**Small walking, dancing robot for teaching children to program**

**Who it is for**
- Children from about six, at home and in after-school clubs. They send it short programs of moves and watch it act them out.
- We sell to a large toy retail chain that reopens the price every year and returns whole batches when limbs break.

**What it does**
- Looks like a little person, with a head, two arms and two legs.
- Walks forward on a table, and stands on either foot with the other clear of the table.
- Turns its head at least 50° each way. Swings each arm from 20° back to 100° forward. Every pose can be programmed.
- Talks and sings, hears a voice, feels a pat on the head, and shows with lit eyes that it is awake.
- Takes commands by radio from 10 m.

**Limits**
- Standing with arms down: at most 210 mm high, 125 mm wide and 80 mm deep.
- At most 400 g, ready to play.
- 1.2 hours of play per charge. Recharges overnight from a 5 V, 1 A supply through a micro-USB B plug with a body up to 11 x 7 mm.
- One switch, reached from outside, cuts all movement.

**Use and abuse**
- Dry rooms, 5 to 35 °C.
- Works after a fall of 850 mm onto a hard floor.
- Children will twist the limbs by hand, running or not. No finger traps and no wires outside.
- Toy safety EN 71, EN IEC 62115 and ASTM F963; radio approval for Europe and the USA.

**Business**
- 50,000 a year.
- A low-priced product: cost decides between any two answers that both work.
- The maker is a general toy factory with a toolroom, moulding, metal pressing, printing, decorating, sewing and packing. Contract electronics houses and suppliers of motors, batteries, springs and hardware are close by.

The designer's answer:

**1. Weight comes first, because one ankle carries it all**

I budget 330 g: head 50, torso 150, each arm 15, each leg 25, each foot 25. The legs stand 39 mm apart, so when one foot takes over, the weight hangs 19.5 mm beside its ankle: 0.33 x 9.81 x 0.0195 = 0.063 N m. A common 9 g servo is rated at 0.07 N m and stalls at 0.18. At the permitted 400 g the need would be 0.077 N m, over the rating, so I hold 330 g.

The other loads are a fall, 0.33 x 9.81 x 0.85 = 2.8 J, and a child's hand on any limb.

**2. It walks by leaning, without knees**

- *Knees and swinging hips* need at least four servos a leg. That adds four to the robot: 36 g, which uses up the ankle's margin, and 2.4 A at stall.
- *One motor with cams* is cheaper, but plays only the dance cut into the cams.
- *Chosen:* two axes a leg. The hip turns about the leg's own length, and the ankle rolls the foot sideways.

The mass centre is about 83 mm up, 67 mm over the ankle axis. A lean of atan(19.5/67) = 16° puts it over the standing ankle, within a working range of ±30°. The free foot, held level, then rises 39 x sin 16° = 11 mm. A 20° turn of the standing hip carries it 39 x sin 20° = 13 mm forward. Steps are short, and I accept that.

To start the lean, the other foot presses down with its outer edge. The sole therefore reaches 32 mm outward from the ankle and only about 12 mm inward.

**3. Seven servos in two sizes**

| Axis | Need, N m | Rated / stall |
|---|---|---|
| Ankle | 0.063 | 0.07 / 0.18 |
| Hip: friction 0.2 x 0.063 = 0.013; lean, turned 67°, 2.75 N x sin 16° x 23 mm x sin 67° = 0.016 | 0.029 | 0.07 / 0.18 |
| Shoulder: 15 g, all taken at the fingertips, 68 mm out | 0.010 | 0.035 / 0.1 |
| Neck: friction under a 50 g head, 0.2 x 0.49 N x 10 mm | 0.001 | 0.035 / 0.1 |

Hips and ankles share the 9 g servo; shoulders and neck share a 6 g one. Each is bought with a position sensor and an overload clutch, which slips when a child forces a limb. Elbows and wrists are fixed, with the forearm bent 36° forward.

**4. Output shafts carry little but torque**

A leg hung straight on a servo's 3 mm spline would put 63 N mm / 3 mm = 21 N on each end of it at every step, and far more in a fall. So each limb gets its own bearing.

- **Hip:** an acetal collar, 20.5 mm across, runs in the pelvis plate. Its 22.8 mm flange is caught between plate and servo deck with 0.1 mm on each face. The moment and the 2.75 N that the standing hip carries now put (63 / 11.4 + 2.75) / 2 = 4.1 N on the flange's more loaded edge. A gap in the flange meets a stop 3° past the range at either end.
- **Ankle:** the servo lies in the leg with its shaft forward. Its horn runs in the leg's front wall and drives the front upright of a yoke; a 4 mm steel rivet runs in the rear upright. A keel under the leg clears the yoke's floor by 0.5 mm and lands on it in a fall.
- **Shoulder:** a flanged acetal hub is caught between the torso shells.
- **Neck:** a shorter collar rests on a shelf in the torso.

**5. Screws that close a shell also clamp the joint**

At 50,000 a year, injection moulding suits every plastic piece. Head, torso, arms, hands and legs split into front and rear halves, and screws from behind draw them together. In head, arms and legs the same screws pull the halves onto flats on collars and hubs, and crush ribs take up the end play. Ears and wrists are caught in the seams with no screws of their own.

- **ABS** for shells, frames and feet: tough, it takes tapping screws, and it shrinks little. Walls are 2.2 mm on head and torso, 2.3 on shoes, 1.6 on legs, 1.4 on arms.
- **Acetal** for collars, hubs and horns, which rub on ABS.
- **Polycarbonate** for the glowing eye rings and dark lenses.

**6. Power and leads inside a body that turns**

Three rechargeable AA cells would weigh about 80 g and take the ankle over its rating. One lithium polymer cell, 50 x 30 x 10 mm and 1.6 Ah, weighs 30 g. The hip servos' cases run forward from their shafts, which leaves the back free for it. It sits in foam between ribs.

Seven stalled servos draw 4.2 A, logic 0.6 and the amplifier 0.3: 5.1 A in all. The cell gives 8 A, its plug carries 7, and fuse and protection are set at 6. That doesn't protect a servo's thin lead, whose plug carries 1 A: if the lead chafes or a servo's driver fails, the wire could overheat. So each servo lead and the lead to the charger has a 1 A fuse of its own on the main board; a stalled servo draws 0.6 A, the charger gives 0.3. The slide switch works the gates of the supply transistors, so a small switch cuts every drive.

The main board stands behind the chest, with two keys under one rocking button. The power board puts socket and switch in a sunk panel in the back. The eye board lights the eyes and gathers microphone, speaker and touch foil. Ankle leads rise through windows in the hip collars, and the head's loom through the neck collar, so no wire shows.

**7. Making**

- Two-plate moulds wherever the shape allows. Slides only for ears, collars, shoulder hubs and the shoulder frame.
- One leg, collar, horn, hub, ear, eye ring and lens serve both sides. Arms, hands and feet are mirrored.
- Chest frame and lenses are moulded with straight pegs and heat-staked.
- Three FR4 boards come from an electronics house.
- Bought: servos, cell, speaker, microphone, rivets, foam, 52 screws 2 x 6 and six 1.4 x 5.

**8. Assembly and service**

1. Hold each servo at mid-range while its spline goes in.
2. Drop the hip collars into the pelvis plate. Close each leg on its collar, with the ankle plug passed up through the window.
3. Fit shoe, yoke and sole.
4. Screw down the deck with the hip servos, then the power board.
5. Load the front torso with chest frame, button, main board and shoulder frame, and slide it onto the pelvis.
6. Fit ten plugs from behind, the cell's last. Lay in the cell and close the back.
7. Close the arms on their hubs, then the head on its collar.
8. Store each axis's zero in a jig. A 20-tooth spline can sit 9° off.

For service, four screws open the back and give access to the cell and every plug on the main board.

**9. Check against the brief**

One change required before release isn't in the model yet: it still has the unreshaped leg ends and shoe openings.

| Target | Verdict |
|---|---|
| 210 x 125 x 80 mm | Met: 187 x 111 x 68 |
| 400 g | Met on budget: 330 g |
| Stands on either foot | Balance met on paper: 16° lean needed, 30° available. The push that starts the lean takes 29° of the other ankle's 30°: to be tested |
| Walks forward | To be tested; short steps |
| Head 50° each way | Met: 60° |
| Arm 20° back, 100° forward | Met: 30° and 120° |
| Programmable poses | Met: a position servo on every axis |
| Voice, hearing, touch, lit eyes | Provided; loudness and pickup to be tested |
| Radio at 10 m | To be tested |
| 1.2 h of play | Met if the average is 3.5 W: 5.9 Wh / 3.5 W = 1.7 h; average to be measured |
| Overnight charge, micro-USB | Met: 1.6 Ah / 0.3 A = 5.3 h, plus the taper at the end. The 24 x 9 mm panel leaves an 11 x 7 mm plug body 0.3 mm at the side, 1 mm above and below |
| One switch cuts movement | Met: it turns off the supply of all seven servos, and its lever stands 2 mm out of the panel's floor |
| 850 mm fall, forced limbs | To be tested |
| 5 to 35 °C | To be tested |
| Finger traps | Not met at the shoe openings: as the foot rolls from end to end, the gap on the leg's outer side shrinks from nearly 8 mm to under 1 mm. Before release, the leg's lower end and the opening must be reshaped so that no finger fits at any angle. All other gaps: to be tested |
| No wires outside | Met: every lead runs inside the shells, and through the collars where it crosses a turning joint |
| Toy and radio standards | To be tested |
| 50,000 a year | Met by process: at a minute a shot, even a leg half's 100,000 shots take a single-cavity mould 1,667 h; moulds not costed |
| Low price | Not costed: moulds, bought parts and assembly must be priced before release |

**Weak spots:** the ankle has only a tenth in hand over its steady need. That stays open until a finished robot is weighed: above 366 g the ankle passes its rating, and weight must come off or a stronger servo go in. No joint has a brake, so gear friction and the control loop hold a pose. The cell may sag to about 2.9 V at peak; a boost converter should hold the 3.3 V logic, and that needs a bench test.

design.py (build123d, millimetres) builds the pieces and their assembly, and ends with product, the parts list, where each made piece names the folder of its shop programs. Its other words: bodies: what moves as one, the first standing still; joins: how the copies of a body hold; joints: a tree, each at 0 in the pose drawn; holds_by: the pair that keeps a setting, or hand, or load; cables: drawn only; order: each copy with the way it comes from, and how far; show: about six seconds of the product at work; set: formed after fitting; yearly: how many are made in a year; spec: the ratings, loads, sizes and flows of such a product; drives: what moves each axis; balances: it walks, flies, swims or balances. Part 1 of 3:

FILE: design.py
"""A small programmable humanoid: seven servo axes in moulded shells.

Every link is drawn upright, with +x to the robot's left, -y to its front and +z up.
Shells part at y = 0; side is -1 for the front half and 1 for the rear half.
"""
import math
from bisect import bisect
from functools import cache
from itertools import accumulate

from build123d import *


# ================================================================ skeleton
ANKLE_Z = 16                # ankle axis over the floor
HIP_X = 19.5                # half the distance between the legs
LEG_H = 43                  # ankle axis to the top of the leg
TORSO_Z = 64.5              # underside of the torso over the floor
TORSO_H = 64
SHOULDER_Z = 51             # shoulder axis over the torso's underside
SHOULDER_X = 36             # flats behind the shoulder discs
ARM_X = 45                  # middle of the arms
HEAD_Z = 94                 # middle of the head over the torso's underside
UPPER_ARM, FOREARM = 27, 26
ELBOW = 36                  # the moulded bend of the arm

# Degrees from the upright stance: head to the left, arms forward, toes out, outer edge of the foot toward the leg.
POSE = {"neck": 49, "right shoulder": 101, "left shoulder": 29, "right hip": -5, "left hip": 64, "right ankle": 17, "left ankle": 16}
RANGE = {"neck": (-60, 60), "shoulder": (-30, 120), "hip": (-30, 67), "ankle": (-30, 30)}

# ================================================================ skins
# Rows: height, from x, to x, front, back, fullness (2 an ellipse
HEAD_ROWS = [(-25, -19.8, 19.8, -22, 18.5, 2.6), (-21.3, -23.5, 23.5, -25.2, 21.5, 2.8), (-14, -26.9, 26.9, -27.3, 25, 2.8), (-4, -28.7, 28.7, -28.6, 26.5, 2.7), (5, -28.3, 28.3, -28, 26, 2.65),
             (13.3, -25.4, 25.4, -25.6, 23, 2.6), (20, -19.5, 19.5, -20, 17.5, 2.5), (24.3, -12.2, 12.2, -12.6, 11, 2.4), (26.3, -5.5, 5.5, -5.5, 5, 2.2), (26.7, -1.5, 1.5, -1.5, 1.4, 2)]
TORSO_ROWS = [(0, -33, 33, -29.3, 22, 3.2), (8, -33.9, 33.9, -30.9, 23, 3.3), (20, -34.5, 34.5, -31.5, 24, 3.4), (34, -35.1, 35.1, -30, 24.4, 3.3), (43, -37, 37, -27.6, 23.6, 2.9),
              (51, -38.3, 38.3, -24.6, 22, 2.5), (57, -37.8, 37.8, -21, 19, 2.2), (60.5, -34.5, 34.5, -18, 16.6, 2), (62.6, -23.5, 23.5, -15.8, 15.1, 2), (TORSO_H, -14.8, 14.8, -14.4, 14.4, 2)]
LEG_ROWS = [(-10, -3, 3, -12, 12, 3.6), (-9.4, -6, 6, -14, 13.8, 4), (-6.8, -9.3, 9.3, -15.7, 14.8, 4.3), (-2.5, -10.5, 10.5, -16.2, 15, 4.1), (3, -10.8, 10.8, -16.3, 15, 3.8),
            (15, -11, 11, -16.6, 15.1, 3.4), (25, -11.7, 11.7, -17.2, 15.1, 3), (34, -12.4, 12.4, -18.1, 15, 2.7), (LEG_H, -12.3, 12.3, -17.2, 13.8, 2.6)]
SOLE_T = 1.5
SHOE_ROWS = [(SOLE_T, -12.7, 32.2, -40.2, 24.3, 7.4), (5, -12.5, 31.4, -39.7, 24.1, 7), (10.7, -12.2, 28.8, -38, 23.5, 6.2), (16.3, -11.5, 24.3, -34.2, 22.2, 5.4), (21, -9.4, 18.4, -29, 18, 4.9),
             (23.8, -6.6, 12, -24, 9, 4.4), (24.7, -2.4, 4.8, -16.5, 1.5, 4)]
SHOE_PLAN = dict(outer=2.4, taper=0.08)      # fullness of the shoe's outer side; its inner side draws in toward the heel
CAP_ROWS = [(-5.2, -6.3, 11.4, -10.6, 10.6, 2.3), (-1.5, -7, 10.9, -10.4, 10.4, 2.3), (2.5, -7.4, 8.6, -9.4, 9.4, 2.3), (5.8, -7.2, 4.8, -7.2, 7.2, 2.3), (7.7, -5.8, 1, -4, 4, 2.1), (8.2, -3.8, -1.8, -1.2, 1.2, 2)]
CAP_HEM, CAP_TILT, ELBOW_TILT = (-9.8, -4.6, 9.9, -6.6, 9.6, 2.1), 10, 14      # the bevel under the shoulder cap; cap and elbow band droop outward
MITTEN_ROWS = [(1.2, -5, 5, -5, 5, 2), (4, -6.2, 7, -7, 7, 2.2), (7, -2.8, 8, -7.8, 7.8, 2.4), (10, 0.8, 7.8, -8, 8, 2.6), (13.3, -1.2, 6.6, -7.8, 7.8, 2.6), (16.2, -5, 4.2, -6.8, 6.8, 2.4),
               (18.2, -5.6, 1, -4.6, 4.6, 2.2), (18.8, -4, -2, -1.6, 1.6, 2)]
THUMB_ROWS = [(2.2, -4, 0, -3.2, 3.2, 2), (4.5, -7.1, 0.6, -5.6, 5.6, 2.3), (7.5, -7.5, -2.2, -5.2, 5.2, 2.3), (10.2, -7.4, -3.3, -3.9, 3.9, 2.1), (12.3, -6.9, -3.9, -2.4, 2.4, 2), (13, -5.9, -4.9, -0.8, 0.8, 2)]
# Round limbs: distance along the limb, radius.
UPPER_ARM_PROFILE = [(3, 6.9), (10, 7.8), (19, 8.6), (UPPER_ARM, 8.4)]
FOREARM_PROFILE = [(0, 7.9), (8.5, 8.8), (17, 8.3), (FOREARM, 6.9)]
ELBOW_ROWS = [(-5.2, 7, 7.2), (-2, 8.9, 9.3), (2.2, 8.9, 9.4), (4.8, 7.1, 7.4)]      # the oval band: height, half width, half depth
NECK_D = 28.4
# Steps in the skins, seen from the side: y, z.
HELMET_RIM = [(-19, 33), (-17.2, 22), (-16, 13), (-16.6, 0), (-16.6, -10), (-12.7, -16.8), (-5, -20.5), (3, -21.3)]
CROWN_EDGE = [(-16.5, 33), (-15, 23.5), (-12, 17.3), (-7.7, 12.3), (3, 9)]
HELMET_STEP, CROWN_STEP = 1.2, 1.6
THIGH_EDGE = [(-19, 27.2), (-16, 25.6), (-11.5, 22.2), (-5, 19.4), (0, 18.7), (7, 19.3), (17, 21.5)]
SHIN_EDGE = [(-19, 7.6), (-16, 9), (-11.5, 11.2), (-5, 13.7), (0, 14.6), (7, 14.3), (17, 13.2)]
KNEE_STEP = 0.45
SLEEVE_EDGE, SLEEVE_STEP = [(22.5, 66), (25.8, 59.5), (28.7, 53.7), (31.2, 47), (33.4, 42), (37, 37.5)], 0.3      # the crease round each shoulder: x, z
TOE_Y, TOE_Z, TOE_STEP = -24, 4.5, 0.45                # the sunk toe panel
# Half the middle line of the chest frame: x, z.
CHEST_LINE = [(0, 55.4), (12.5, 54.3), (20, 51.6), (25.4, 46.8), (28, 39), (28.8, 27.5), (27.5, 15), (22, 7.3), (13, 4.3), (0, 3.5)]
CHEST_W = 2.9
CHEST_PEGS = [(x * k, z) for x, z in ((CHEST_LINE[1]), (CHEST_LINE[7])) for k in (-1, 1)]
PEG_D, STAKE_D, STAKE_H = 1.8, 3, 0.7
BUTTON_W, BUTTON_H, BUTTON_R, BUTTON_Z = 16.5, 18, 4, 34
BUTTON_Y, BUTTON_TILT = -30.6, 11.5
BUTTON_RIBS, BUTTON_RIB_Z, BUTTON_RIB_PITCH = 4, -2.4, 1.1      # on its lower half, each with a stud beside it
EYE_AT, EYE_YAW, EYE_PITCH, EYE_ROLL = (11.4, -25.5, 2.4), 17, 7, 25
EYE_D, LENS_D, LENS_RISE, EYE_T, EYE_CONE = 19, 14.6, 1.9, 2.4, 22
EYE_DOTS = [(4, 2.8), (0.9, 1.3)]                      # distance from the middle, diameter
LENS_PEGS = [(-4, -2), (4, -2)]
MOUTH_Z, MOUTH_D = -16.6, 2.8
EAR_Z, EAR_X, EAR_D = -2, 27.6, 23

# ================================================================ walls, fits and screws
TORSO_WALL, HEAD_WALL, LEG_WALL, SHOE_WALL, ARM_WALL = 2.2, 2.2, 1.6, 2.3, 1.4
LEAN = math.tan(math.radians(1.5))      # draft of the skins at their seam
FLAT_DRAFT, RIB_DRAFT = 1, 0.6          # degrees
PLAY = 0.3                              # on the diameter of a plain bearing
PILOT, CLEAR, BOSS, WELL, WELL_BOSS = 1.6, 2.3, 4.2, 4.5, 6.6      # for 2 mm tapping screws
KEY_PLAY = 0.2                          # across a key that only locates
GRIP = 0.04                             # by which a crush rib or a clamped flat is drawn into the key that it holds
FLOAT = 0.1                             # on each side of a thrust flange
FLOOR, SCREW_L = 1.5, 6
SOCKET = 1                              # a boss enters its mate by so much

# ================================================================ servos and joints
# Case length, width, height to the top of the gear tower; tower height; tab's distance from that top, its thickness; screw pitch.
LEG_SERVO = dict(length=23, width=12, height=26, tower=4.7, tab_at=8.5, tab=2, pitch=28)
SMALL_SERVO = dict(length=20, width=9, height=20, tower=3.3, tab_at=6, tab=1.5, pitch=24.4)
LEAD_EXIT = 3                                           # a servo's lead leaves the end wall by the shaft, so far from the base
SPLINE_D, SPLINE_ROOT, SPLINE_TEETH, SPLINE_H, SPLINE_GRIP = 4.8, 4.4, 20, 3, 0.02
HORN_GAP, HORN_D, HORN_NECK, HORN_H, HORN_KEY = 0.2, 7.4, 2.3, 4.8, 8
COLLAR_D, COLLAR_BORE, COLLAR_FLANGE_T = 20.5, 17.8, 2
# From the limb's end face to the flange and to the servo's tower; the flange's diameter and its lead-in.
HIP_COLLAR = dict(length=6.5, servo=5.5, flange=22.8, lead_in=0.15)
NECK_COLLAR = dict(length=3, servo=5.7, flange=23.6, lead_in=0.5)
COLLAR_GROOVE, COLLAR_WEB, COLLAR_LIP = (-1.9, 0.2), 2.6, (2.2, 2.6, 1.3)      # floor and shoulder of the groove; the web's far face; the lip's overhang and thickness
COLLAR_KEY, COLLAR_KEY_R = (16.8, 13), 4.5              # the neck that leg or head closes on
COLLAR_GAP = 135                                        # degrees of the flange left free for the stop
CABLE_X = 5.6                                           # the leads' way through a collar's window
HUB_D, HUB_FLANGE, HUB_DISC, HUB_KEY, HUB_LEAD_IN = 10.8, 14, 17.4, 8, 0.5
SHOULDER_SERVO_X = 28.1
ARM_ROOT = SHOULDER_X + 1.4 - ARM_X                     # the arm's face on the disc
ANKLE_SERVO_Y, PIN_Y, PIN_D, PIN_L, PIN_HEAD = -14, 13.2, 4, 5, (7.5, 1)
KEEL_W, KEEL_GAP = 13.4, 0.5                            # under the leg's end, and its clearance over the yoke's floor
NECK_Z = TORSO_H + 0.5                                  # the head's end face

# ================================================================ inside the links
PELVIS_T, PELVIS_DEPTH, PELVIS_TUBE = 3.6, 30, 23.6
PELVIS_SCREWS, SPIGOT = [(0, -7), (0, 5)], 0.7
PELVIS_RIBS, DECK_RIBS = (-10.6, -7, -1, 5, 9.5), (-8, -2.9, 2.9, 8)      # y of the one, x of the other
DECK_Z, DECK_T = 3.1, 1.5
TORSO_SCREWS = [(x, z) for x in (-29.2, 29.2) for z in (15, 39.5)]
FRAME_SCREWS = [(-29.2, 30), (29.2, 30)]
FRAME_Y, FRAME_T = 4.8, 1.6
TORSO_JOINT = FRAME_Y + FRAME_T + SOCKET
BOARD_T = 1.2
MAIN_Y, MAIN_Z = -20, 29
MAIN_OUTLINE = [(-10, -24), (10, -24), (10, -16), (23, -16), (23, 10), (18, 15), (-18, 15), (-23, 10), (-23, -16), (-10, -16)]
MAIN_HOLES = [(x, y) for x in (-18.5, 18.5) for y in (-11.5, 4)]
KEYS_AT, KEY_H, KEY_TRAVEL = [(0, BUTTON_Z - MAIN_Z + v) for v in (4.2, -4.2)], 2.5, 0.25
BUTTON_FLOAT, BUTTON_RELIEF = 0.3, 0.6                  # free way before and beyond the keys' travel; room for the radio module
# All sockets of the main board face the window between the hip servos and under the shoulder frame's arch.
WINDOW_X, WINDOW_Z, SOCKET_ROWS = 13, 38, (5.4, -0.1, -5.6)
SERVO_SOCKETS = {"neck": (0, SOCKET_ROWS[0]), **{f"{s} {joint}": (k * x, y) for joint, x, y in zip(("shoulder", "hip", "ankle"), (7.2, 9.2, 7.8), SOCKET_ROWS) for s, k in (("left", 1), ("right", -1))}}
MAIN_LOOM_AT, MAIN_LINK_AT, CELL_SOCKET_AT = (0, SOCKET_ROWS[1]), (0, SOCKET_ROWS[2]), (3.4, -14.2)
FUSE, FUSES_AT = (3.2, 1.6, 0.8), [(0, 9), (0, -9.6), *((x, y) for x in (-14, 14) for y in SOCKET_ROWS)]      # for the neck's lead, the charger's, and those of the limbs
POWER_Z = 8
POWER_OUTLINE = [(-11, -11), (11, -11), (11, 20.6), (-11, 20.6)]
POWER_HOLES = [(-8, 10), (8, 10)]
USB_AT, SWITCH_AT, LAMP_AT = (-6.2, 18.5), (5.2, 17.8), (-1.15, 19)
SWITCH, SWITCH_AXIS, LEVER, SWITCH_TRAVEL = (8.6, 4.4, 4.7), 2.5, (2, 4), 2      # case; height, section and length of its lever
POWER_LINK_AT = (-6, -1)
CELL, CELL_Y, CELL_Z, FOAM = (50, 10, 30), 8.4, 29.5, (36, 3, 22)
CUSHION, CUSHIONS_AT = (10, 3, 7), [(x, CELL_Z + z) for x in (-18.5, 18.5) for z in (-11.5, 11)]      # foam before the cell's corners
SQUEEZED = 0.7                                          # the foam pads are drawn free, and fitted at this much of their thickness
HEAD_SCREWS = [(x * k, z) for x, z in ((16.5, 16), (14.5, -16.5)) for k in (-1, 1)]
EYE_BOARD_Y, EYE_BOARD_Z = -12.3, 2.2
EYE_OUTLINE = [(-17, -13), (17, -13), (20.5, -9.5), (20.5, 7), (17.5, 10), (11, 10), (8, 13), (-8, 13), (-11, 10), (-17.5, 10), (-20.5, 7), (-20.5, -9.5)]
EYE_HOLES = [(0, 9.6), (0, -9.6)]
EYE_SOCKETS = {"loom": (-11, -8), "microphone": (8, -8), "speaker": (15, -6.5), "touch": (9, 6.3)}
BAFFLE_X, BAFFLE_D, BAFFLE_T, BAFFLE_WEB = 10.6, 18, 1.2, 26.4
SPEAKER_D, SPEAKER_Y, SPEAKER_H, SPEAKER_Z, CLAMP_X = 28, 20, 5, -1, 19.5
SPEAKER_PAD = (12, 1.5)                                 # diameter, thickness
CLAMP_Y = SPEAKER_Y - SPEAKER_H - SQUEEZED * SPEAKER_PAD[1]
BOOT_D, BOOT_L, BOOT_Y = 6, 4, -24.3
FOIL = Pos(0, -8, 23.5) * Rot(16.5, 0, 0)                 # the flat under the crown
EAR_STUB = 12
LEG_SCREWS = [(0, 26.5), (0, 35)]
POCKET = (16.3, -17.1, 15.5)                            # the shoe's opening: outer side, front, back
YOKE_FLOOR, YOKE_T = 1.5, 2.5
UPRIGHTS = [(-1, 10.2, 7.6, HORN_KEY + KEY_PLAY), (1, 7.5, 5, PIN_D + KEY_PLAY)]      # front or rear, half width at foot and top, slot
SOLE_SCREWS, SOLE_BOSS_Z = [(-4, -28.5), (16, -24.5), (21.5, 5)], 5
SOLE_RIBS = [(6, -27, 18, 1), (6, -28, 1, 14), (21.5, -8, 1, 24), (24, -12, 9, 1), (24, -3, 9, 1)]      # x, y, width, length
HAND_SCREWS, HAND_SEAT = [(0.6, 15.4), (-4.8, 5.6), (4.4, 5.2)], 2
HAND_CORES = [(-0.3, 3.6, 3.2, 4.6), (4.2, 10.4, 3.6, 6), (0, -1, 3, 2.4)]      # x, z, diameter, depth
CUFF_D, WRIST_D, WRIST_FLANGE, WRIST_END = 13.4, 7.8, 10.6, {-1: -3.5, 1: -5}      # the wrist's end in the front and the rear half


# ================================================================ shapes that many pieces use
def even(rows, count=22):
    """Rows at even steps, on curves that pass through the given ones without overshooting."""
    steps = [math.hypot(b[0] - a[0], max(abs(v - u) for u, v in zip(a[1:5], b[1:5]))) for a, b in zip(rows, rows[1:])]
    rates = [[(v - u) / h for u, v in zip(a, b)] for a, b, h in zip(rows, rows[1:], steps)]
    slopes = [rates[0], *([2 * p * q / (p + q) if p * q > 0 else 0 for p, q in zip(a, b)] for a, b in zip(rates, rates[1:])), rates[-1]]
    out = []
    for i in range(count):
        s, k = i * sum(steps) / (count - 1), 0
        while k < len(steps) - 1 and s > steps[k]:
            s, k = s - steps[k], k + 1
        t, h = s / steps[k], steps[k]
        out.append([(1 + 2 * t) * (1 - t) ** 2 * a + t * (1 - t) ** 2 * h * p + t * t * (3 - 2 * t) * b + t * t * (t - 1) * h * q
                    for a, b, p, q in zip(rows[k], rows[k + 1], slopes[k], slopes[k + 1])])
    return out


def inset_rows(rows, inset, floor=None):
    """The same shape, smaller by inset on every side; by floor at its lower end, if that is given."""
    def shrunk(low, high, below):
        return lambda v: low + below + (v - low) * (high - low - below - inset) / (high - low)
    z = shrunk(rows[0][0], rows[-1][0], inset if floor is None else floor)
    x = shrunk(min(r[1] for r in rows), max(r[2] for r in rows), inset)
    front, back = -min(r[3] for r in rows), max(r[4] for r in rows)
    return [(z(r[0]), x(r[1]), x(r[2]), r[3] * (1 - inset / front), r[4] * (1 - inset / back), r[5]) for r in even(rows)]


def spaced(fine, count):
    """Points at even steps along a chain of points."""
    run = [0, *accumulate((b - a).length for a, b in zip(fine, fine[1:]))]
    spots = [(min(bisect(run, s := run[-1] * k / count), len(run) - 1) - 1, s) for k in range(count + 1)]
    return [fine[i] + (fine[i + 1] - fine[i]) * ((s - run[i]) / (run[i + 1] - run[i])) for i, s in spots]


def bulge(turn, n):
    """A point of the unit outline of fullness n."""
    return [math.copysign(abs(v) ** (2 / n), v) if abs(v) > 1e-9 else 0 for v in (math.cos(turn), math.sin(turn))]


def half_section(z, x0, x1, front, back, n, side, tilt):
    """The outline at one height on one side of the seam, and a little past it; tilt gives flat ends their draft."""
    deep, half, past = (back if side > 0 else -front), (x1 - x0) / 2, 0.5
    lean = min(LEAN * deep, 0.3 * half)
    flat = [((x0 + x1) / 2 + (half - lean * s) * c, s * (deep + past) - past) for c, s in (bulge(k * math.pi / 300, n) for k in range(301))]
    points = spaced([Vector(x, side * y, z + tilt * y) for x, y in flat], 16)
    ways = [Vector(-lean, way * side * deep, way * tilt * deep).normalized() * (points[1] - points[0]).length for way in (1, -1)]
    return Wire([Edge.make_spline(points, ways, parameters=list(range(17)), scale=False), Edge.make_line(points[-1], points[0])])


def whole_section(z, x0, x1, front, back, n, outer=None, taper=0.0):
    """The whole outline at one height; outer: the fullness of its +x side, if that differs; taper: the slope of its -x side about y = -10."""
    turns = [math.pi / 2 + k * math.pi / 300 for k in range(601)]
    unit = [bulge(t, outer if outer and math.cos(t) > 0 else n) for t in turns]
    fine = [Vector((x0 + x1 + (x1 - x0) * c) / 2, (front + back + (back - front) * s) / 2, z) for c, s in unit]
    fine = [p + Vector(taper * max(0, -c) * (p.Y + 10), 0, 0) for p, (c, _) in zip(fine, unit)]
    return Wire([Edge.make_spline(spaced(fine, 36)[:-1], periodic=True, parameters=list(range(37)))])


def half_skin(rows, side, inset=0.0, floor=None):
    """A smooth solid through the rows, on one side of the seam."""
    rows, tilt = inset_rows(rows, inset, floor), math.tan(math.radians(FLAT_DRAFT))
    return Solid.make_loft([half_section(*r, side, tilt * (1 - 2 * k / (len(rows) - 1))) for k, r in enumerate(rows)])


def whole_skin(rows, inset=0.0, floor=None, **plan):
    return Solid.make_loft([whole_section(*r, **plan) for r in inset_rows(rows, inset, floor)])


def closed(curve, corners):
    """The face within a spline and straight lines from its end, round the corners, to its start."""
    points = [curve[-1], *corners, curve[0]]
    return Face(Wire([Edge.make_spline([Vector(p) for p in curve]), *(Edge.make_line(a, b) for a, b in zip(points, points[1:]))]))


def across(curve, corners):
    """All that lies within a profile (y, z) seen from the side."""
    return Solid.extrude(closed([(-60, *p) for p in curve], [(-60, *p) for p in corners]), (120, 0, 0))


def seam_prism(rows, inset, length):
    """The skin's outline at the seam, drawn out backward."""
    right = [Vector(r[2], 0, r[0]) for r in inset_rows(rows, inset)]
    left = [Vector(-p.X, 0, p.Z) for p in right]
    edges = [Edge.make_spline(right), Edge.make_line(right[-1], left[-1]), Edge.make_spline(left), Edge.make_line(left[0], right[0])]
    return Solid.extrude(Face(Wire(edges)), (0, length, 0))


def turned(points, smooth=False):
    """A solid of revolution about z through points (z, radius)."""
    rim = [Vector(0, r, z) for z, r in points]
    ends = [Vector(0, 0, rim[-1].Z), Vector(0, 0, rim[0].Z)]
    return Solid.revolve(closed(rim, ends) if smooth else Face(Wire.make_polygon([*rim, *ends])), 360, Axis.Z)


def slab(x0, x1, y0, y1, z0, z1):
    return Solid.make_box(abs(x1 - x0), abs(y1 - y0), abs(z1 - z0), Plane((min(x0, x1), min(y0, y1), min(z0, z1))))


def one_side(side):
    return slab(-70, 70, 0, 70 * side, -90, 90)


def rod(at, way, d, length, d_end=None):
    """A cylinder or a cone from a point along a direction."""
    plane = Plane(at, z_dir=way)
    return Solid.make_cylinder(d / 2, length, plane) if d_end is None else Solid.make_cone(d / 2, d_end / 2, length, plane)


def boss(at, way, d, length, draft=RIB_DRAFT):
    """A round boss or well, d across at the point, that widens from there by its draft."""
    return rod(at, way, d, length, d + 2 * length * math.tan(math.radians(draft)))


def rounded(w, h, r, plane):
    """The outline of a rectangle with round corners."""
    outline = Wire.make_rect(w, h)
    return plane * (outline.fillet_2d(r, outline.vertices()) if r else outline)


def block(at, way, w, h, length, r=0.0, draft=0.0):
    """A block w x h at the point (w along x, or along y if it runs along x) that widens by its draft."""
    plane, more = Plane(at, x_dir=(0, 1, 0) if way[0] else (1, 0, 0), z_dir=way), length * math.tan(math.radians(draft))
    if not draft:
        return Solid.extrude(Face(rounded(w, h, r, plane)), Vector(way) * length)
    return Solid.make_loft([rounded(w, h, r, plane), rounded(w + 2 * more, h + 2 * more, r and r + more, plane.offset(length))], ruled=True)


def rib(x0, x1, z0, z1, tip, side, length=36):
    """A drafted rib of a shell, from its edge at y = tip into the wall."""
    return block(((x0 + x1) / 2, tip, (z0 + z1) / 2), (0, side, 0), abs(x1 - x0), abs(z1 - z0), length, draft=RIB_DRAFT)


def between(x0, x1, side):
    """All between two flats across x that lean in from the seam."""
    return block(((x0 + x1) / 2, -side, 0), (0, side, 0), x1 - x0, 200, 60, draft=-FLAT_DRAFT)


def screw_post(x, z, tip, side=-1):
    return boss((x, tip, z), (0, side, 0), BOSS, 38)


def pilot_hole(at, way, depth):
    """The hole that a tapping screw cuts its thread in, with a lead-in and draft."""
    r = PILOT / 2 + 0.03
    return Plane(at, z_dir=way) * turned([(0, 1.05), (0.4, r), (depth, r - depth * math.tan(math.radians(RIB_DRAFT)))])


def pilot(x, z, tip, depth, side=-1):
    return pilot_hole((x, tip, z), (0, side, 0), depth)


def well_post(x, z, joint):
    return boss((x, joint - SOCKET, z), (0, 1, 0), WELL_BOSS, 36)


def well_socket(x, z, joint):
    """Where the front shell's boss enters the rear one's."""
    return rod((x, joint - SOCKET, z), (0, 1, 0), BOSS + 0.55, SOCKET, BOSS + 0.25)


def well(x, z, joint):
    """The screw's way in from behind, and its hole through the floor."""
    return Plane((x, joint, z), z_dir=(0, 1, 0)) * turned([(0, CLEAR / 2), (FLOOR, CLEAR / 2), (FLOOR, WELL / 2), (FLOOR + 30, WELL / 2 + 0.32)])


def prism(points, way):
    return Solid.extrude(Face(Wire.make_polygon(points)), way)


def sector(start, end, r0, r1, z0, z1, lean=0.0):
    """Part of a ring about z, between two angles, that thins upward by lean on each side."""
    return Solid.revolve(Face(Wire.make_polygon([(r0, 0, z0), (r1, 0, z0), (r1 - lean, 0, z1), (r0 + lean, 0, z1)])), end - start, Axis.Z).rotate(Axis.Z, start)


def tab_holes(servo):
    """Where a servo's screws lie along its case, from the shaft."""
    middle = (servo["length"] - servo["width"]) / 2
    return middle - servo["pitch"] / 2, middle + servo["pitch"] / 2


def toothed(crest, root, teeth):
    radii = [(root if k % 2 else crest) / 2 for k in range(2 * teeth)]
    return [(r * math.cos(k * math.pi / teeth), r * math.sin(k * math.pi / teeth)) for k, r in enumerate(radii)]


def spline_outline(more=0.0):
    """The 20 teeth of a micro servo's 4.8 mm output."""
    return toothed(SPLINE_D + 2 * more, SPLINE_ROOT + 2 * more, SPLINE_TEETH)


def spline_socket(depth):
    """A push fit on a micro servo's output (4.8 mm, 20 teeth), from z = 0 upward, with a lead-in."""
    return [prism([(x, y, 0) for x, y in spline_outline(-SPLINE_GRIP)], (0, 0, depth)), rod((0, 0, 0), (0, 0, 1), SPLINE_D + 0.6, 0.55, SPLINE_ROOT - 0.2)]


def key_way(z, way):
    """The opening by which a leg or the head closes on its collar; the screws draw its flats tight."""
    return block((0, 0, z), (0, 0, way), COLLAR_KEY[0] + KEY_PLAY / 2, COLLAR_KEY[1] - 2 * GRIP, 4, COLLAR_KEY_R)


def collar_land(side):
    """The flat on a leg's or the head's end face that bears on the collar's shoulder, in the collar's frame."""
    (w, h), (more_w, more_h, _) = COLLAR_KEY, COLLAR_LIP
    return block((0, 0, COLLAR_GROOVE[1]), (0, 0, -1), w + more_w, h + more_h, 1, COLLAR_KEY_R + 2) & one_side(side)


def collar_ribs(side):
    """Three crush ribs under that end wall, which wedge it in the collar's groove."""
    (w, h), floor = COLLAR_KEY, COLLAR_GROOVE[0]
    beside = [rib(k * (w / 2 + 0.05), k * (w / 2 + 0.85), floor, floor + 1, 0, side, 20) for k in SIDES]
    return [*beside, rib(-0.4, 0.4, floor - GRIP + 0.01, floor + 1, side * (h / 2 - 0.5), side, 14)]


def mirrored(piece):
    with BuildPart() as other:
        add(piece.mirror(Plane.YZ))
    return other.part


SIDES = (-1, 1)
CUT = Mode.SUBTRACT
KEEP = Mode.INTERSECT


# ================================================================ head
NECK_END = NECK_Z - HEAD_Z
HELMET_HEM = HELMET_RIM[-1][1]
HEAD_JOINT = SOCKET
NECK_AT = Pos(0, 0, NECK_END) * Rot(0, 180, 0)      # the collar's frame


def helmet_zone(side, back=0.0):
    """Where the helmet stands proud of face and chin; back: so much short of its rim."""
    if side > 0:
        return prism([(-60, -3, HELMET_HEM + back - 0.2), (-60, 40, HELMET_HEM + back + 2), (-60, 40, 40), (-60, -3, 40)], (120, 0, 0))
    return across([(y + back, z + back) for y, z in HELMET_RIM], [(3 + back, 40)])


def neck_stub(side, inset):
    """The neck under the chin, with draft on its end face."""
    r = NECK_D / 2 - inset
    flare = turned([(NECK_END - 1, r), (NECK_END + 1.5 + inset / 2, r), (NECK_END + 3.4 + inset, r + 1.2), (NECK_END + 4.9 + inset, r + 3.2), (NECK_END + 6.6 + inset, r + 3.7)], smooth=True)
    above = Pos(0, 0, NECK_END + inset * LEG_WALL / HEAD_WALL) * Rot(side * FLAT_DRAFT, 0, 0) * slab(-30, 30, -0.4 * side, 30 * side, 0, 20)
    return flare & above


@cache
def head_room(side, depth=HEAD_WALL):
    """All that lies so deep under the skin; the wall follows the helmet's step."""
    with BuildPart() as room:
        add(half_skin(HEAD_ROWS, side, depth))
        add(half_skin(HEAD_ROWS, side, depth - 1.1) & helmet_zone(side, depth * 1.2))
        add(neck_stub(side, depth))
        add(between(-EAR_X + depth, EAR_X - depth, side), mode=KEEP)
    return room.part


def head_body(side):
    with BuildPart() as body:
        add(half_skin(HEAD_ROWS, side))
        if side < 0:
            add(half_skin(HEAD_ROWS, side, -HELMET_STEP) & helmet_zone(side))
        add(half_skin(HEAD_ROWS, side, -CROWN_STEP) & (across(CROWN_EDGE, [(3, 40)]) if side < 0 else helmet_zone(side)))
        add(neck_stub(side, 0))
        add(one_side(side), mode=KEEP)
    return body.part


def head_notches(side):
    """Seats of the ears, and the key of the neck collar."""
    core = block((0, -side, EAR_Z), (0, side, 0), 2 * EAR_X, 40, 14, draft=0.8)
    recesses = [rod((k * (EAR_X - 1), 0, EAR_Z), (k, 0, 0), EAR_D + 0.3, 8) - core for k in SIDES]
    bores = [block((k * (EAR_X - 3), 0, EAR_Z), (k, 0, 0), EAR_STUB + 0.2, EAR_STUB + 0.2, 4, 4) for k in SIDES]
    return [*recesses, *bores, key_way(NECK_END - 1, 1)]


def crown_lip(side):
    """The lip of the face shell over the crown, or its rebate in the rear shell."""
    zone = slab(-40, 40, -1, 3, 13, 40)
    if side < 0:
        return (seam_prism(HEAD_ROWS, -0.3, 1.2) - seam_prism(HEAD_ROWS, HEAD_WALL - 1.18, 1.2)) & zone
    return seam_prism(HEAD_ROWS, -0.42, 1.4) & zone.moved(Pos(0, 0, -0.3))


def eye_at(k):
    """An eye's place on the face (k: 1 the left one), +z outward and +y toward its dots."""
    return Pos(k * EYE_AT[0], *EYE_AT[1:]) * Rot(0, 0, k * EYE_YAW) * Rot(90 - EYE_PITCH, 0, 0) * Rot(0, 0, k * EYE_ROLL)


def eye_radius(z):
    return EYE_D / 2 - z * math.tan(math.radians(EYE_CONE))


def eye_holes(play=0.04):
    """Cones that widen inward, so that no eye can come out; the eye board flexes to take up their tolerance."""
    return [eye_at(k) * turned([(z, eye_radius(z) + play) for z in (-EYE_T - 0.8, 3)]) for k in SIDES]


def mouth():
    return Plane((0, BOOT_Y, MOUTH_Z), z_dir=(0, -1, 0)) * turned([(0, MOUTH_D / 2), (1.3, MOUTH_D / 2), (5, MOUTH_D / 2 + 2.8)])


def boot_seat():
    return boss((0, BOOT_Y, MOUTH_Z), (0, 1, 0), BOOT_D - 0.08, BOOT_L, FLAT_DRAFT)


def make_face_shell():
    board_y = EYE_BOARD_Y - BOARD_T
    posts = [screw_post(x, z, HEAD_JOINT) for x, z in HEAD_SCREWS]
    with BuildPart() as room:
        add(head_room(-1))
        add(posts, mode=CUT)
        add([screw_post(x, EYE_BOARD_Z + y, board_y) for x, y in EYE_HOLES], mode=CUT)
        add(boss((0, BOOT_Y + BOOT_L, MOUTH_Z), (0, -1, 0), BOOT_D + 2.2, 10, FLAT_DRAFT), mode=CUT)      # the microphone's socket
        add(FOIL * slab(-6.5, 6.5, -14, 6, 0, 6), mode=CUT)
        add([NECK_AT * rib for rib in collar_ribs(-1)], mode=CUT)
    with BuildPart() as shell:
        add(head_body(-1))
        add(room.part, mode=CUT)
        add([crown_lip(-1), NECK_AT * collar_land(-1), *(post & one_side(1) for post in posts)])
        add(head_notches(-1), mode=CUT)
        add([*eye_holes(), mouth(), boot_seat()], mode=CUT)
        add([pilot(x, z, HEAD_JOINT, 16 if z > 0 else 18.5) for x, z in HEAD_SCREWS], mode=CUT)
        add([pilot(x, EYE_BOARD_Z + y, board_y, 10.7) for x, y in EYE_HOLES], mode=CUT)
    return shell.part


def sound_slots():
    """The speaker's grille."""
    return [block((x, SPEAKER_Y + 1.5, SPEAKER_Z), (0, 1, 0), 1.2, h, 9, 0.55, 3) for x, h in ((-7.6, 13), (-3.8, 18), (0, 20), (3.8, 18), (7.6, 13))]


def make_rear_head_shell():
    with BuildPart() as room:
        add(head_room(1))
        add([well_post(x, z, HEAD_JOINT) for x, z in HEAD_SCREWS], mode=CUT)
        add([screw_post(k * CLAMP_X, SPEAKER_Z, CLAMP_Y, 1) for k in SIDES], mode=CUT)
        add([NECK_AT * rib for rib in collar_ribs(1)], mode=CUT)
        # The speaker's seat: a ledge within a ring.
        seat = turned([(-2.2, SPEAKER_D / 2 + 1.3), (10, SPEAKER_D / 2 + 1.5)]) - turned([(-2.2, SPEAKER_D / 2 + 0.25), (0, SPEAKER_D / 2 + 0.15), (0, SPEAKER_D / 2 - 0.9), (10, SPEAKER_D / 2 - 1.1)])
        add(Plane((0, SPEAKER_Y, SPEAKER_Z), z_dir=(0, 1, 0)) * seat, mode=CUT)
    with BuildPart() as shell:
        add(head_body(1))
        add(room.part, mode=CUT)
        add(NECK_AT * collar_land(1))
        add(crown_lip(1), mode=CUT)
        add(head_notches(1), mode=CUT)
        add([*sound_slots(), *(well(x, z, HEAD_JOINT) for x, z in HEAD_SCREWS)], mode=CUT)
        add([*(well_socket(x, z, HEAD_JOINT) for x, z in HEAD_SCREWS), *(pilot(k * CLAMP_X, SPEAKER_Z, CLAMP_Y, 6, 1) for k in SIDES)], mode=CUT)
    return shell.part


LENS_SEAT, EYE_RIM = -1.1, eye_radius(0.8 - EYE_T)
EYE_FLAT = EYE_RIM - 0.4      # keeps the gate off the eye's seat


def lens_dome():
    r = (LENS_D ** 2 / 4 + LENS_RISE ** 2) / (2 * LENS_RISE)
    return Solid.make_sphere(r, Plane((0, 0, LENS_RISE - r), x_dir=(0, 0, -1), z_dir=(1, 0, 0)))


def make_eye_ring():
    """A teal dish that glows round the lens; two light pipes shine through the lens."""
    with BuildPart() as ring:
        with BuildSketch(Plane.XZ):
            with BuildLine():
                Polyline((eye_radius(0), 0), (EYE_RIM, 0.8 - EYE_T), (EYE_RIM, -EYE_T), (0, -EYE_T), (0, LENS_SEAT), (LENS_D / 2 + 0.1, LENS_SEAT), (LENS_D / 2 + 0.1, 0.2))
                ThreePointArc((LENS_D / 2 + 0.1, 0.2), (LENS_D / 2 + 1.1, 0.4), (eye_radius(0), 0))
            make_face()
        revolve(axis=Axis.Z)
        add(slab(EYE_FLAT, EYE_D, -5, 5, -EYE_T, 0), mode=CUT)
        add([rod((0, y, LENS_SEAT), (0, 0, 1), d, 4) & lens_dome() for y, d in EYE_DOTS])
        add(rod((0, BAFFLE_D / 2 - 0.5, -EYE_T), (0, 0, -1), 1.4, 1))      # clocks the eye in the baffle
        add([rod((x, y, LENS_SEAT), (0, 0, -1), PEG_D + 0.25, EYE_T) for x, y in LENS_PEGS], mode=CUT)
    return ring.part


def make_eye_lens(staked=True):
    """Two pegs are heat-staked behind the ring; as moulded, they are straight and longer."""
    with BuildPart() as lens:
        with BuildSketch(Plane.XY.offset(LENS_SEAT)):
            Circle(LENS_D / 2)
            for y, d in EYE_DOTS:
                with Locations((0, y)):
                    Circle(d / 2 + 0.1, mode=CUT)
        extrude(amount=4)
        add(lens_dome(), mode=KEEP)
        for x, y in LENS_PEGS:
            add(boss((x, y, LENS_SEAT), (0, 0, -1), PEG_D + 0.05, EYE_T + LENS_SEAT + STAKE_H * (1 if staked else (STAKE_D / PEG_D) ** 2), -RIB_DRAFT))
            if staked:
                add(rod((x, y, -EYE_T), (0, 0, -1), STAKE_D, STAKE_H))
    return lens.part


def eye_room(k):
    """All before an eye's back."""
    return eye_at(k) * slab(-15, 15, -15, 15, -EYE_T, 10)


def baffle_bores():
    return [boss((k * BAFFLE_X, EYE_BOARD_Y - BOARD_T, EYE_BOARD_Z), (0, -1, 0), BAFFLE_D - 2.3, 15, -RIB_DRAFT) for k in SIDES]


def make_light_baffle():
    """Two black tubes by which the eye board holds the eyes in the face; they keep the eyes' light apart."""
    back = EYE_BOARD_Y - BOARD_T
    with BuildPart() as baffle:
        for k in SIDES:
            tube = boss((k * BAFFLE_X, back, EYE_BOARD_Z), (0, -1, 0), BAFFLE_D + 0.3, 15, -RIB_DRAFT)
            add(tube - eye_room(k))
        with BuildSketch(Plane.XZ.offset(-back)):
            with Locations((0, EYE_BOARD_Z)):
                RectangleRounded(9, BAFFLE_WEB, 2.5)
        extrude(amount=BAFFLE_T)
        add(baffle_bores(), mode=CUT)
        add([rod((x, back, EYE_BOARD_Z + y), (0, -1, 0), BOSS + PLAY, BAFFLE_T) for x, y in EYE_HOLES], mode=CUT)
        add([rod((eye_at(k) * Pos(0, BAFFLE_D / 2 - 0.5, -EYE_T - 1)).position + Vector(0, 0.5, 0), (0, -1, 0), 2.1, 4) for k in SIDES], mode=CUT)
    return baffle.part


def make_ear():
    """+z points outward from the floor of the ear's recess."""
    r = EAR_D / 2
    with BuildPart() as ear:
        with BuildSketch(Plane.XZ):
            with BuildLine():
                Polyline((0, 0.25), (r, 0.25), (r, 1.4), (r - 0.6, 2), (r - 3, 2.7), (r - 3.5, 2.2), (r - 4.1, 2.7))
                RadiusArc((r - 4.1, 2.7), (1, 3.1), -70)
                Polyline((1, 3.1), (0, 3.1), (0, 0.25))
            make_face()
        revolve(axis=Axis.Z)
        # The stub and the flange that the head shells close on
        add(block((0, 0, 0.25), (0, 0, -1), EAR_STUB, EAR_STUB, HEAD_WALL + 0.5, 4))
        add(rod((0, 0, -HEAD_WALL - 0.25), (0, 0, -1), EAR_STUB + 4.5, 1.2))
        add(boss((0, 0, 1.2), (0, 0, -1), EAR_STUB - 2.8, 5, 1), mode=CUT)
    return ear.part


def make_speaker_clamp():
    with BuildPart() as clamp:
        with BuildSketch():
            SlotCenterToCenter(2 * CLAMP_X, 7)
            with GridLocations(2 * CLAMP_X, 0, 2, 1):
                Circle(CLEAR / 2, mode=CUT)
        extrude(amount=FLOOR)
        with BuildSketch(Plane.XY.offset(FLOOR)):
            SlotOverall(2 * CLAMP_X - 6, 1.3)
        extrude(amount=2.6, taper=1)
    return clamp.part


# ================================================================ torso
SHELF_Z, SHELF_T = NECK_Z - NECK_COLLAR["length"] - COLLAR_FLANGE_T - 2 * FLOAT, 1.2      # the shelf that bears the head; its draft takes up half of that gap


@cache
def torso_skin(side, depth=0.0):
    return half_skin(TORSO_ROWS, side, depth) & between(depth - SHOULDER_X, SHOULDER_X - depth, side)


def sleeves(side):
    """The shoulders lie a little under the chest, beyond a crease from the neck to the armpit."""
    zones = [Solid.extrude(closed([(k * x, -40, z) for x, z in SLEEVE_EDGE], [(k * 45, -40, SLEEVE_EDGE[-1][1]), (k * 45, -40, SLEEVE_EDGE[0][1])]), (0, 80, 0)) for k in SIDES]
    return [zone - half_skin(TORSO_ROWS, side, SLEEVE_STEP) for zone in zones]


def torso_notches():
    """Bearings of neck and shoulders, and the opening for the pelvis, whose edges lead the floor into its groove."""
    shoulders = [rod((k * (SHOULDER_X - TORSO_WALL - 1), 0, SHOULDER_Z), (k, 0, 0), HUB_D + PLAY, 6) for k in SIDES]
    w, h = 2 * HIP_X + PELVIS_TUBE + 0.2, PELVIS_TUBE + 0.2
    pelvis = Solid.make_loft([rounded(w + 0.7 * more, h + 2 * more, PELVIS_TUBE / 2 + more, Plane.XY.offset(z)) for z, more in ((-2, 1), (-0.2, 1), (0.8, 0), (2.6, 0))], ruled=True)
    lead_in = prism([(-HIP_X, y, z) for y, z in ((-h / 2 + 0.2, 1.6), (h / 2 - 0.2, 1.6), (h / 2 + 0.9, 2.7), (-h / 2 - 0.9, 2.7))], (2 * HIP_X, 0, 0))
    neck = [rod((0, 0, SHELF_Z - SHELF_T - 0.5), (0, 0, 1), COLLAR_BORE, 3), rod((0, 0, SHELF_Z + 1), (0, 0, 1), COLLAR_D + PLAY, 8)]
    return [*shoulders, pelvis, lead_in, *neck]


def torso_lips(side):
    """Lips of the front shell down the flanks and over the shoulders, or their rebates in the rear shell."""
    more = 0.3 * (side > 0)
    zones = [slab(k * x0 - k * more, k * x1 + k * more, -1, 3, z0 - more, z1 + more) for k in SIDES for x0, x1, z0, z1 in ((30, 40, 5, 36), (15.5, 23.3, 57, 70))]
    ring = seam_prism(TORSO_ROWS, 0.95, 1.4) if side > 0 else seam_prism(TORSO_ROWS, 1.05, 1.2) - seam_prism(TORSO_ROWS, TORSO_WALL - 0.06, 1.2)
    return [ring & zone for zone in zones]


def neck_shelf(side):
    return rib(-13.5, 13.5, SHELF_Z - SHELF_T, SHELF_Z, 0, side)


@cache
def chest_face():
    return half_skin(TORSO_ROWS, -1).faces().sort_by(SortBy.AREA)[-1]


def on_chest(x, z):
    """The point of the chest at x, z, and the normal there."""
    return min(chest_face().find_intersection_points(Axis((x, -50, z), (0, 1, 0))), key=lambda hit: hit[0].Y)


def chest_band(section):
    """A band that follows the chest line; section: points (across, out of the skin)."""
    line = Edge.make_spline([Vector(x, 0, z) for x, z in CHEST_LINE + [(-x, z) for x, z in CHEST_LINE[-2:0:-1]]], periodic=True)
    spots = [on_chest(p.X, p.Z) for p in (line.position_at(k / 48) for k in range(48))]
    frames = [(p, n.cross(spots[(k + 1) % 48][0] - spots[k - 1][0]).normalized(), Vector(0, -1 / abs(n.Y) ** 0.7, 0)) for k, (p, n) in enumerate(spots)]
    curves = [Edge.make_spline([p + a * u + out * h for p, a, out in frames], periodic=True, parameters=list(range(49))) for u, h in section]
    band = Solid(Shell([Face.make_surface_from_curves(a, b) for a, b in zip(curves, curves[1:] + curves[:1])]))
    return band.fix()


def chest_groove():
    w = CHEST_W / 2 + 0.15
    return chest_band([(-w, -0.68), (-w, 2), (w, 2), (w, -0.68)])


def peg_seat(x, z):
    """The y of the flat on which a peg of the chest frame is staked."""
    return round(on_chest(x, z)[0].Y + 4, 1)


def chest_holes():
    pegs = [rod((x, peg_seat(x, z), z), (0, -1, 0), PEG_D + 0.3, 6) for x, z in CHEST_PEGS]
    return [*pegs, block((0, -25, BUTTON_Z), (0, -1, 0), BUTTON_W + 0.5, BUTTON_H + 0.5, 9, BUTTON_R + 0.25)]


BUTTON_BACK = MAIN_Y - BOARD_T - KEY_H      # the tips of the button's plungers


def make_front_torso_shell():
    board_y = MAIN_Y - BOARD_T
    posts = [screw_post(x, z, TORSO_JOINT) for x, z in TORSO_SCREWS] + [screw_post(x, z, FRAME_Y) for x, z in FRAME_SCREWS]
    with BuildPart() as room:
        add(torso_skin(-1, TORSO_WALL))
        add(posts, mode=CUT)
        add([rib(math.copysign(abs(x) + 1, x), math.copysign(40, x), z - 0.45, z + 0.45, -1, -1) for x, z in TORSO_SCREWS + FRAME_SCREWS], mode=CUT)
        add([screw_post(x, MAIN_Z + y, board_y) for x, y in MAIN_HOLES], mode=CUT)
        add([rib(x - math.copysign(5, x), x, MAIN_Z + y - 0.5, MAIN_Z + y + 0.5, BUTTON_BACK - 1 - BUTTON_FLOAT, -1) for x, y in MAIN_HOLES if y > 0], mode=CUT)      # seats of the button's forks
        add([boss((x, peg_seat(x, z), z), (0, -1, 0), 3.8, 6) for x, z in CHEST_PEGS], mode=CUT)
        add([neck_shelf(-1), rib(-0.9, 0.9, SHELF_Z - 0.5, TORSO_H, -COLLAR_D / 2 - 0.22, -1)], mode=CUT)      # with the neck's stop
    with BuildPart() as shell:
        add(torso_skin(-1) & one_side(-1))
        add(sleeves(-1), mode=CUT)
        add(room.part, mode=CUT)
        add([*torso_lips(-1), *(post & one_side(1) for post in posts)])
        add(torso_notches(), mode=CUT)
        add(chest_groove(), mode=CUT)
        add(chest_holes(), mode=CUT)
        add([*(pilot(x, z, TORSO_JOINT, 19) for x, z in TORSO_SCREWS), *(pilot(x, z, FRAME_Y, 19) for x, z in FRAME_SCREWS)], mode=CUT)
        add([pilot(x, MAIN_Z + y, board_y, 5.5) for x, y in MAIN_HOLES], mode=CUT)
    return shell.part


def port_openings():
    """A sunk panel in the back that takes a micro-USB B plug's body, with windows for the socket, the switch and the charging lamp."""
    z, y, back = POWER_Z + BOARD_T, POWER_OUTLINE[-1][1], (0, 1, 0)
    return [block((0, y + 1.4, z + 1.25), back, 24, 9, 5, 2, 3), block((USB_AT[0], y, z + 1.25), back, 8.4, 3.3, 3, 0.8),
            block((SWITCH_AT[0], y, z + SWITCH_AXIS), back, LEVER[0] + SWITCH_TRAVEL + 0.8, LEVER[0] + 0.8, 3, 0.4), boss((0.3, y + 3, z + SWITCH_AXIS), (0, -1, 0), 1.2, 3, 1)]


def make_rear_torso_shell():
    low, high, foam_y = CELL_Z - CELL[2] / 2 - 0.3, CELL_Z + CELL[2] / 2 + 0.3, CELL_Y + CELL[1] + SQUEEZED * FOAM[1]
    end = CELL[0] / 2 + 0.3
    with BuildPart() as room:
        add(torso_skin(1, TORSO_WALL))
        add([well_post(x, z, TORSO_JOINT) for x, z in TORSO_SCREWS], mode=CUT)
        add([rib(x, math.copysign(40, x), z - 2.6, z + 2.6, TORSO_JOINT - SOCKET, 1) for x, z in TORSO_SCREWS], mode=CUT)
        add([neck_shelf(1), rib(-13.2, 13.2, POWER_Z - 3.4, POWER_Z + 8.2, POWER_OUTLINE[-1][1] + 0.4, 1)], mode=CUT)      # with a pad behind the ports
        # The cell's pocket: braced ledges under and over it, a wall across each end, and ribs behind its foam pad.
        add([rib(k * 13.5, k * (end + 0.6), z, z + 1, y, 1) for k in SIDES for z, y in ((low - 1, 10.8), (high, 10))], mode=CUT)
        add([rib(k * x - 0.5, k * x + 0.5, z0, z1, y, 1) for k in SIDES for x in (14.6, 19.9) for z0, z1, y in ((7, low - 0.5, 12.2), (high + 0.5, 50.5, 10.7))], mode=CUT)
        add([rib(k * end, k * (end + 1.1), low - 1.2, high + 1.2, CELL_Y + 1, 1) for k in SIDES], mode=CUT)
        add([rib(x - 0.5, x + 0.5, CELL_Z - FOAM[2] / 2, CELL_Z + FOAM[2] / 2, foam_y, 1) for x in range(-15, 16, 6)], mode=CUT)
    with BuildPart() as shell:
        add(torso_skin(1) & one_side(1))
        add(sleeves(1), mode=CUT)
        add(room.part, mode=CUT)
        add(torso_lips(1), mode=CUT)
        add(torso_notches(), mode=CUT)
        add([*port_openings(), *(well(x, z, TORSO_JOINT) for x, z in TORSO_SCREWS)], mode=CUT)
        add([well_socket(x, z, TORSO_JOINT) for x, z in TORSO_SCREWS], mode=CUT)
    return shell.part


def make_chest_frame(staked=True):
    """The grey bead round the chest plate; as moulded, its pegs are straight and longer."""
    w = CHEST_W / 2
    with BuildPart() as frame:
        add(chest_band([(-w, -0.62), (-w, 0.35), (-0.7 * w, 0.75), (0, 0.95), (0.7 * w, 0.75), (w, 0.35), (w, -0.62)]))
        for x, z in CHEST_PEGS:
            root, seat = on_chest(x, z)[0].Y + 0.1, peg_seat(x, z)
            add(boss((x, root, z), (0, 1, 0), PEG_D + 0.1, seat - root + STAKE_H * (1 if staked else (STAKE_D / PEG_D) ** 2), -RIB_DRAFT))
            if staked:
                add(rod((x, seat, z), (0, 1, 0), STAKE_D, STAKE_H))
    return frame.part


def button_face(depth):
    """All behind a plane so far under the button's rim."""
    return Pos(0, BUTTON_Y + depth, BUTTON_Z) * Rot(-BUTTON_TILT, 0, 0) * slab(-20, 20, 0, 20, -20, 20)


def button_relief():
    """Room for the radio module behind the button's lower rim."""
    return prism([(-10, BUTTON_BACK - 1 - y, BUTTON_Z - z) for y, z in ((0, 5.5), (BUTTON_RELIEF, 7), (BUTTON_RELIEF, 10), (0, 10))], (20, 0, 0))

def make_chest_button():
    """It slides on two posts of the shell, with play to tilt: its upper and its lower half each press a key, whose domes push it back."""
    at, front, eye_z = (0, BUTTON_BACK - 1, BUTTON_Z), (0, -1, 0), MAIN_Z + MAIN_HOLES[1][1]
    with BuildPart() as button:
        add(block(at, front, BUTTON_W, BUTTON_H, 10, BUTTON_R, -FLAT_DRAFT) & button_face(0))
        chamfer(button.faces().filter_by(GeomType.PLANE).sort_by(Axis.Y)[0].edges(), 0.35)
        add(Pos(0, BUTTON_Y, BUTTON_Z) * Rot(-BUTTON_TILT, 0, 0) * block((0, 0.5, 0), front, BUTTON_W - 4.2, BUTTON_H - 4.2, 1, BUTTON_R - 2, 45), mode=CUT)
        for n in range(BUTTON_RIBS):
            z = BUTTON_Z + BUTTON_RIB_Z - n * BUTTON_RIB_PITCH
            add([block((x, at[1], z), front, w, 0.6, 10, 0.25) & (button_face(0.25) - button_face(0.8)) for x, w in ((-2.6, 0.6), (0.6, 4.4))])
        # Arms, forks and plungers
        for k in SIDES:
            x = k * MAIN_HOLES[-1][0]
            add(slab(k * (BUTTON_W / 2 - 1.2), x, BUTTON_BACK - 1, BUTTON_BACK + 0.6, eye_z - 2.2, eye_z + 2.2))
            add(block((x - k, BUTTON_BACK - 1, eye_z), (0, 1, 0), 5.6, BOSS + 2.7, KEY_H + 1 - KEY_TRAVEL - BUTTON_FLOAT, 0.6, -FLAT_DRAFT))
            add(block((x + k * 1.5, BUTTON_BACK - 1, eye_z), (0, 1, 0), 8, BOSS + 0.4, KEY_H + 1, BOSS / 2, RIB_DRAFT), mode=CUT)
        add(button_relief(), mode=CUT)
        add(block(at, front, BUTTON_W - 2.6, BUTTON_H - 2.6, 10, BUTTON_R - 1.3, -FLAT_DRAFT) & button_face(1.8), mode=CUT)
        add([boss((x, BUTTON_BACK, MAIN_Z + y), front, 2, 10) & button_face(1.2) for x, y in KEYS_AT])
    return button.part


HIP_Z = ANKLE_Z + LEG_H - TORSO_Z      # the top of the legs, from the torso's underside
BEARING_TOP = HIP_Z + HIP_COLLAR["length"] - FLOAT
BEARING_END = HIP_Z + 0.6      # well clear of the leg, whose thrust goes through the collar to the deck


def make_pelvis_plate():
    """The grey underside, with the two hip bearings."""
    low, high = RANGE["hip"]
    stop = (COLLAR_GAP - (high - low)) / 2 - 3      # half the angle of a stop, 3 degrees past the range
    with BuildPart() as plate:
        with BuildSketch(Plane.XY.offset(0.1)):
            RectangleRounded(2 * HIP_X + PELVIS_TUBE + 0.8, PELVIS_DEPTH, PELVIS_TUBE / 2)
        extrude(amount=-PELVIS_T - 0.1, taper=2)
        with BuildSketch(Plane.XY.offset(0.1)):
            RectangleRounded(2 * HIP_X + 8, PELVIS_DEPTH - 3, 6)
        extrude(amount=2 - PELVIS_T - 0.1, taper=2, mode=CUT)
        # Ribs between the bearings, clear of the collars' flanges
        add([block((0, y, TORSO_WALL), (0, 0, -1), 2 * HIP_X, 1.3, TORSO_WALL + 2, draft=RIB_DRAFT) for y in PELVIS_RIBS])
        add([boss((k * HIP_X, 0, BEARING_TOP - 0.3), (0, 0, 1), PELVIS_TUBE + 0.1, 3) for k in SIDES], mode=CUT)
        for k in SIDES:
            add(Pos(k * HIP_X, 0, 0) * turned([(BEARING_END, PELVIS_TUBE / 2 - 0.1), (-1.8, PELVIS_TUBE / 2), (BEARING_TOP, PELVIS_TUBE / 2 - 0.05)]))
            # Bearing and stop
            r, middle = (COLLAR_D + PLAY) / 2, -90 + k * (low + high) / 2
            add(Pos(k * HIP_X, 0, 0) * sector(middle - stop, middle + stop, r + 0.1, PELVIS_TUBE / 2 - 0.1, BEARING_TOP, DECK_Z - 0.1, 0.04))
            add(Pos(k * HIP_X, 0, 0) * turned([(HIP_Z, r), (BEARING_TOP - 0.3, r + 0.07), (BEARING_TOP, r + 0.1)]), mode=CUT)
        add([boss((x, y, DECK_Z), (0, 0, -1), BOSS, DECK_Z + 2) for x, y in PELVIS_SCREWS])
        add([rod((x, y, DECK_Z), (0, 0, 1), 3.6, SPIGOT) for x, y in PELVIS_SCREWS])      # spigots that set the hip frame
        add([pilot_hole((x, y, DECK_Z + SPIGOT), (0, 0, -1), 5.8) for x, y in PELVIS_SCREWS], mode=CUT)
    return plate.part


HIP_SERVO_Z = HIP_Z + HIP_COLLAR["servo"]


def make_hip_frame():
    """The deck that carries the hip servos and the power board, and takes the legs' thrust."""
    top, seat = DECK_Z + DECK_T, HIP_SERVO_Z + LEG_SERVO["tab_at"]
    tabs = [(k * HIP_X, -v) for k in SIDES for v in tab_holes(LEG_SERVO)]
    with BuildPart() as frame:
        with BuildSketch(Plane.XY.offset(DECK_Z)):
            RectangleRounded(2 * HIP_X + HIP_COLLAR["flange"] - 0.6, PELVIS_DEPTH - 1, 9)
            with Locations(*((k * HIP_X, -15) for k in SIDES)):
                RectangleRounded(9, 15, 4)
            with Locations(*((k * HIP_X, 0) for k in SIDES)):
                Circle(COLLAR_BORE / 2, mode=CUT)
            with GridLocations(2 * HIP_X - COLLAR_BORE, 0, 2, 1):
                RectangleRounded(3.2, 6, 1, mode=CUT)      # lets the ankle lead's plug past the servo
            with Locations(*((k * HIP_X, LEG_SERVO["width"] / 2 + 2.1) for k in SIDES)):
                Rectangle(14, 4)
        extrude(amount=DECK_T)
        add([boss((x, y, seat), (0, 0, -1), BOSS, seat - top) for x, y in tabs])
        add([boss((x, y, POWER_Z), (0, 0, -1), BOSS, POWER_Z - top) for x, y in POWER_HOLES])
        add(block((0, POWER_OUTLINE[0][1] + 0.4, POWER_Z), (0, 0, -1), 18, 1.2, POWER_Z - top, draft=1))      # under the power board's front edge
        add([block((x, 0, POWER_Z - 0.6), (0, 0, -1), 1.1, PELVIS_DEPTH - 3, POWER_Z - 0.6 - top, draft=1) for x in DECK_RIBS])
        add([block((0, k * 13.4, TORSO_WALL + 0.35), (0, 0, 1), 2 * HIP_X, 1.2, 1) for k in SIDES])      # with the pelvis plate, a groove for the shells' floor
        add([pilot_hole((x, y, seat), (0, 0, -1), seat - DECK_Z) for x, y in tabs], mode=CUT)
        add([pilot_hole((x, y, POWER_Z), (0, 0, -1), POWER_Z - DECK_Z) for x, y in POWER_HOLES], mode=CUT)
        add([Pos(x, y, DECK_Z) * turned([(0, 2), (SPIGOT, 1.9), (SPIGOT, CLEAR / 2), (DECK_T, CLEAR / 2)]) for x, y in PELVIS_SCREWS], mode=CUT)
    return frame.part


NECK_SERVO_Z = NECK_Z - NECK_COLLAR["servo"]
SMALL_SEAT = SMALL_SERVO["tab_at"] + SMALL_SERVO["tab"]      # from a small servo's tower to the back of its tabs
POST_X, CRADLE_Z = SHOULDER_SERVO_X - SMALL_SEAT, NECK_SERVO_Z - SMALL_SEAT
POST_L, CRADLE_H = 5, 5


def shoulder_pilots(k):
    return [pilot_hole((k * POST_X, 0, SHOULDER_Z - v), (-k, 0, 0), POST_L + 0.2) for v in tab_holes(SMALL_SERVO)]
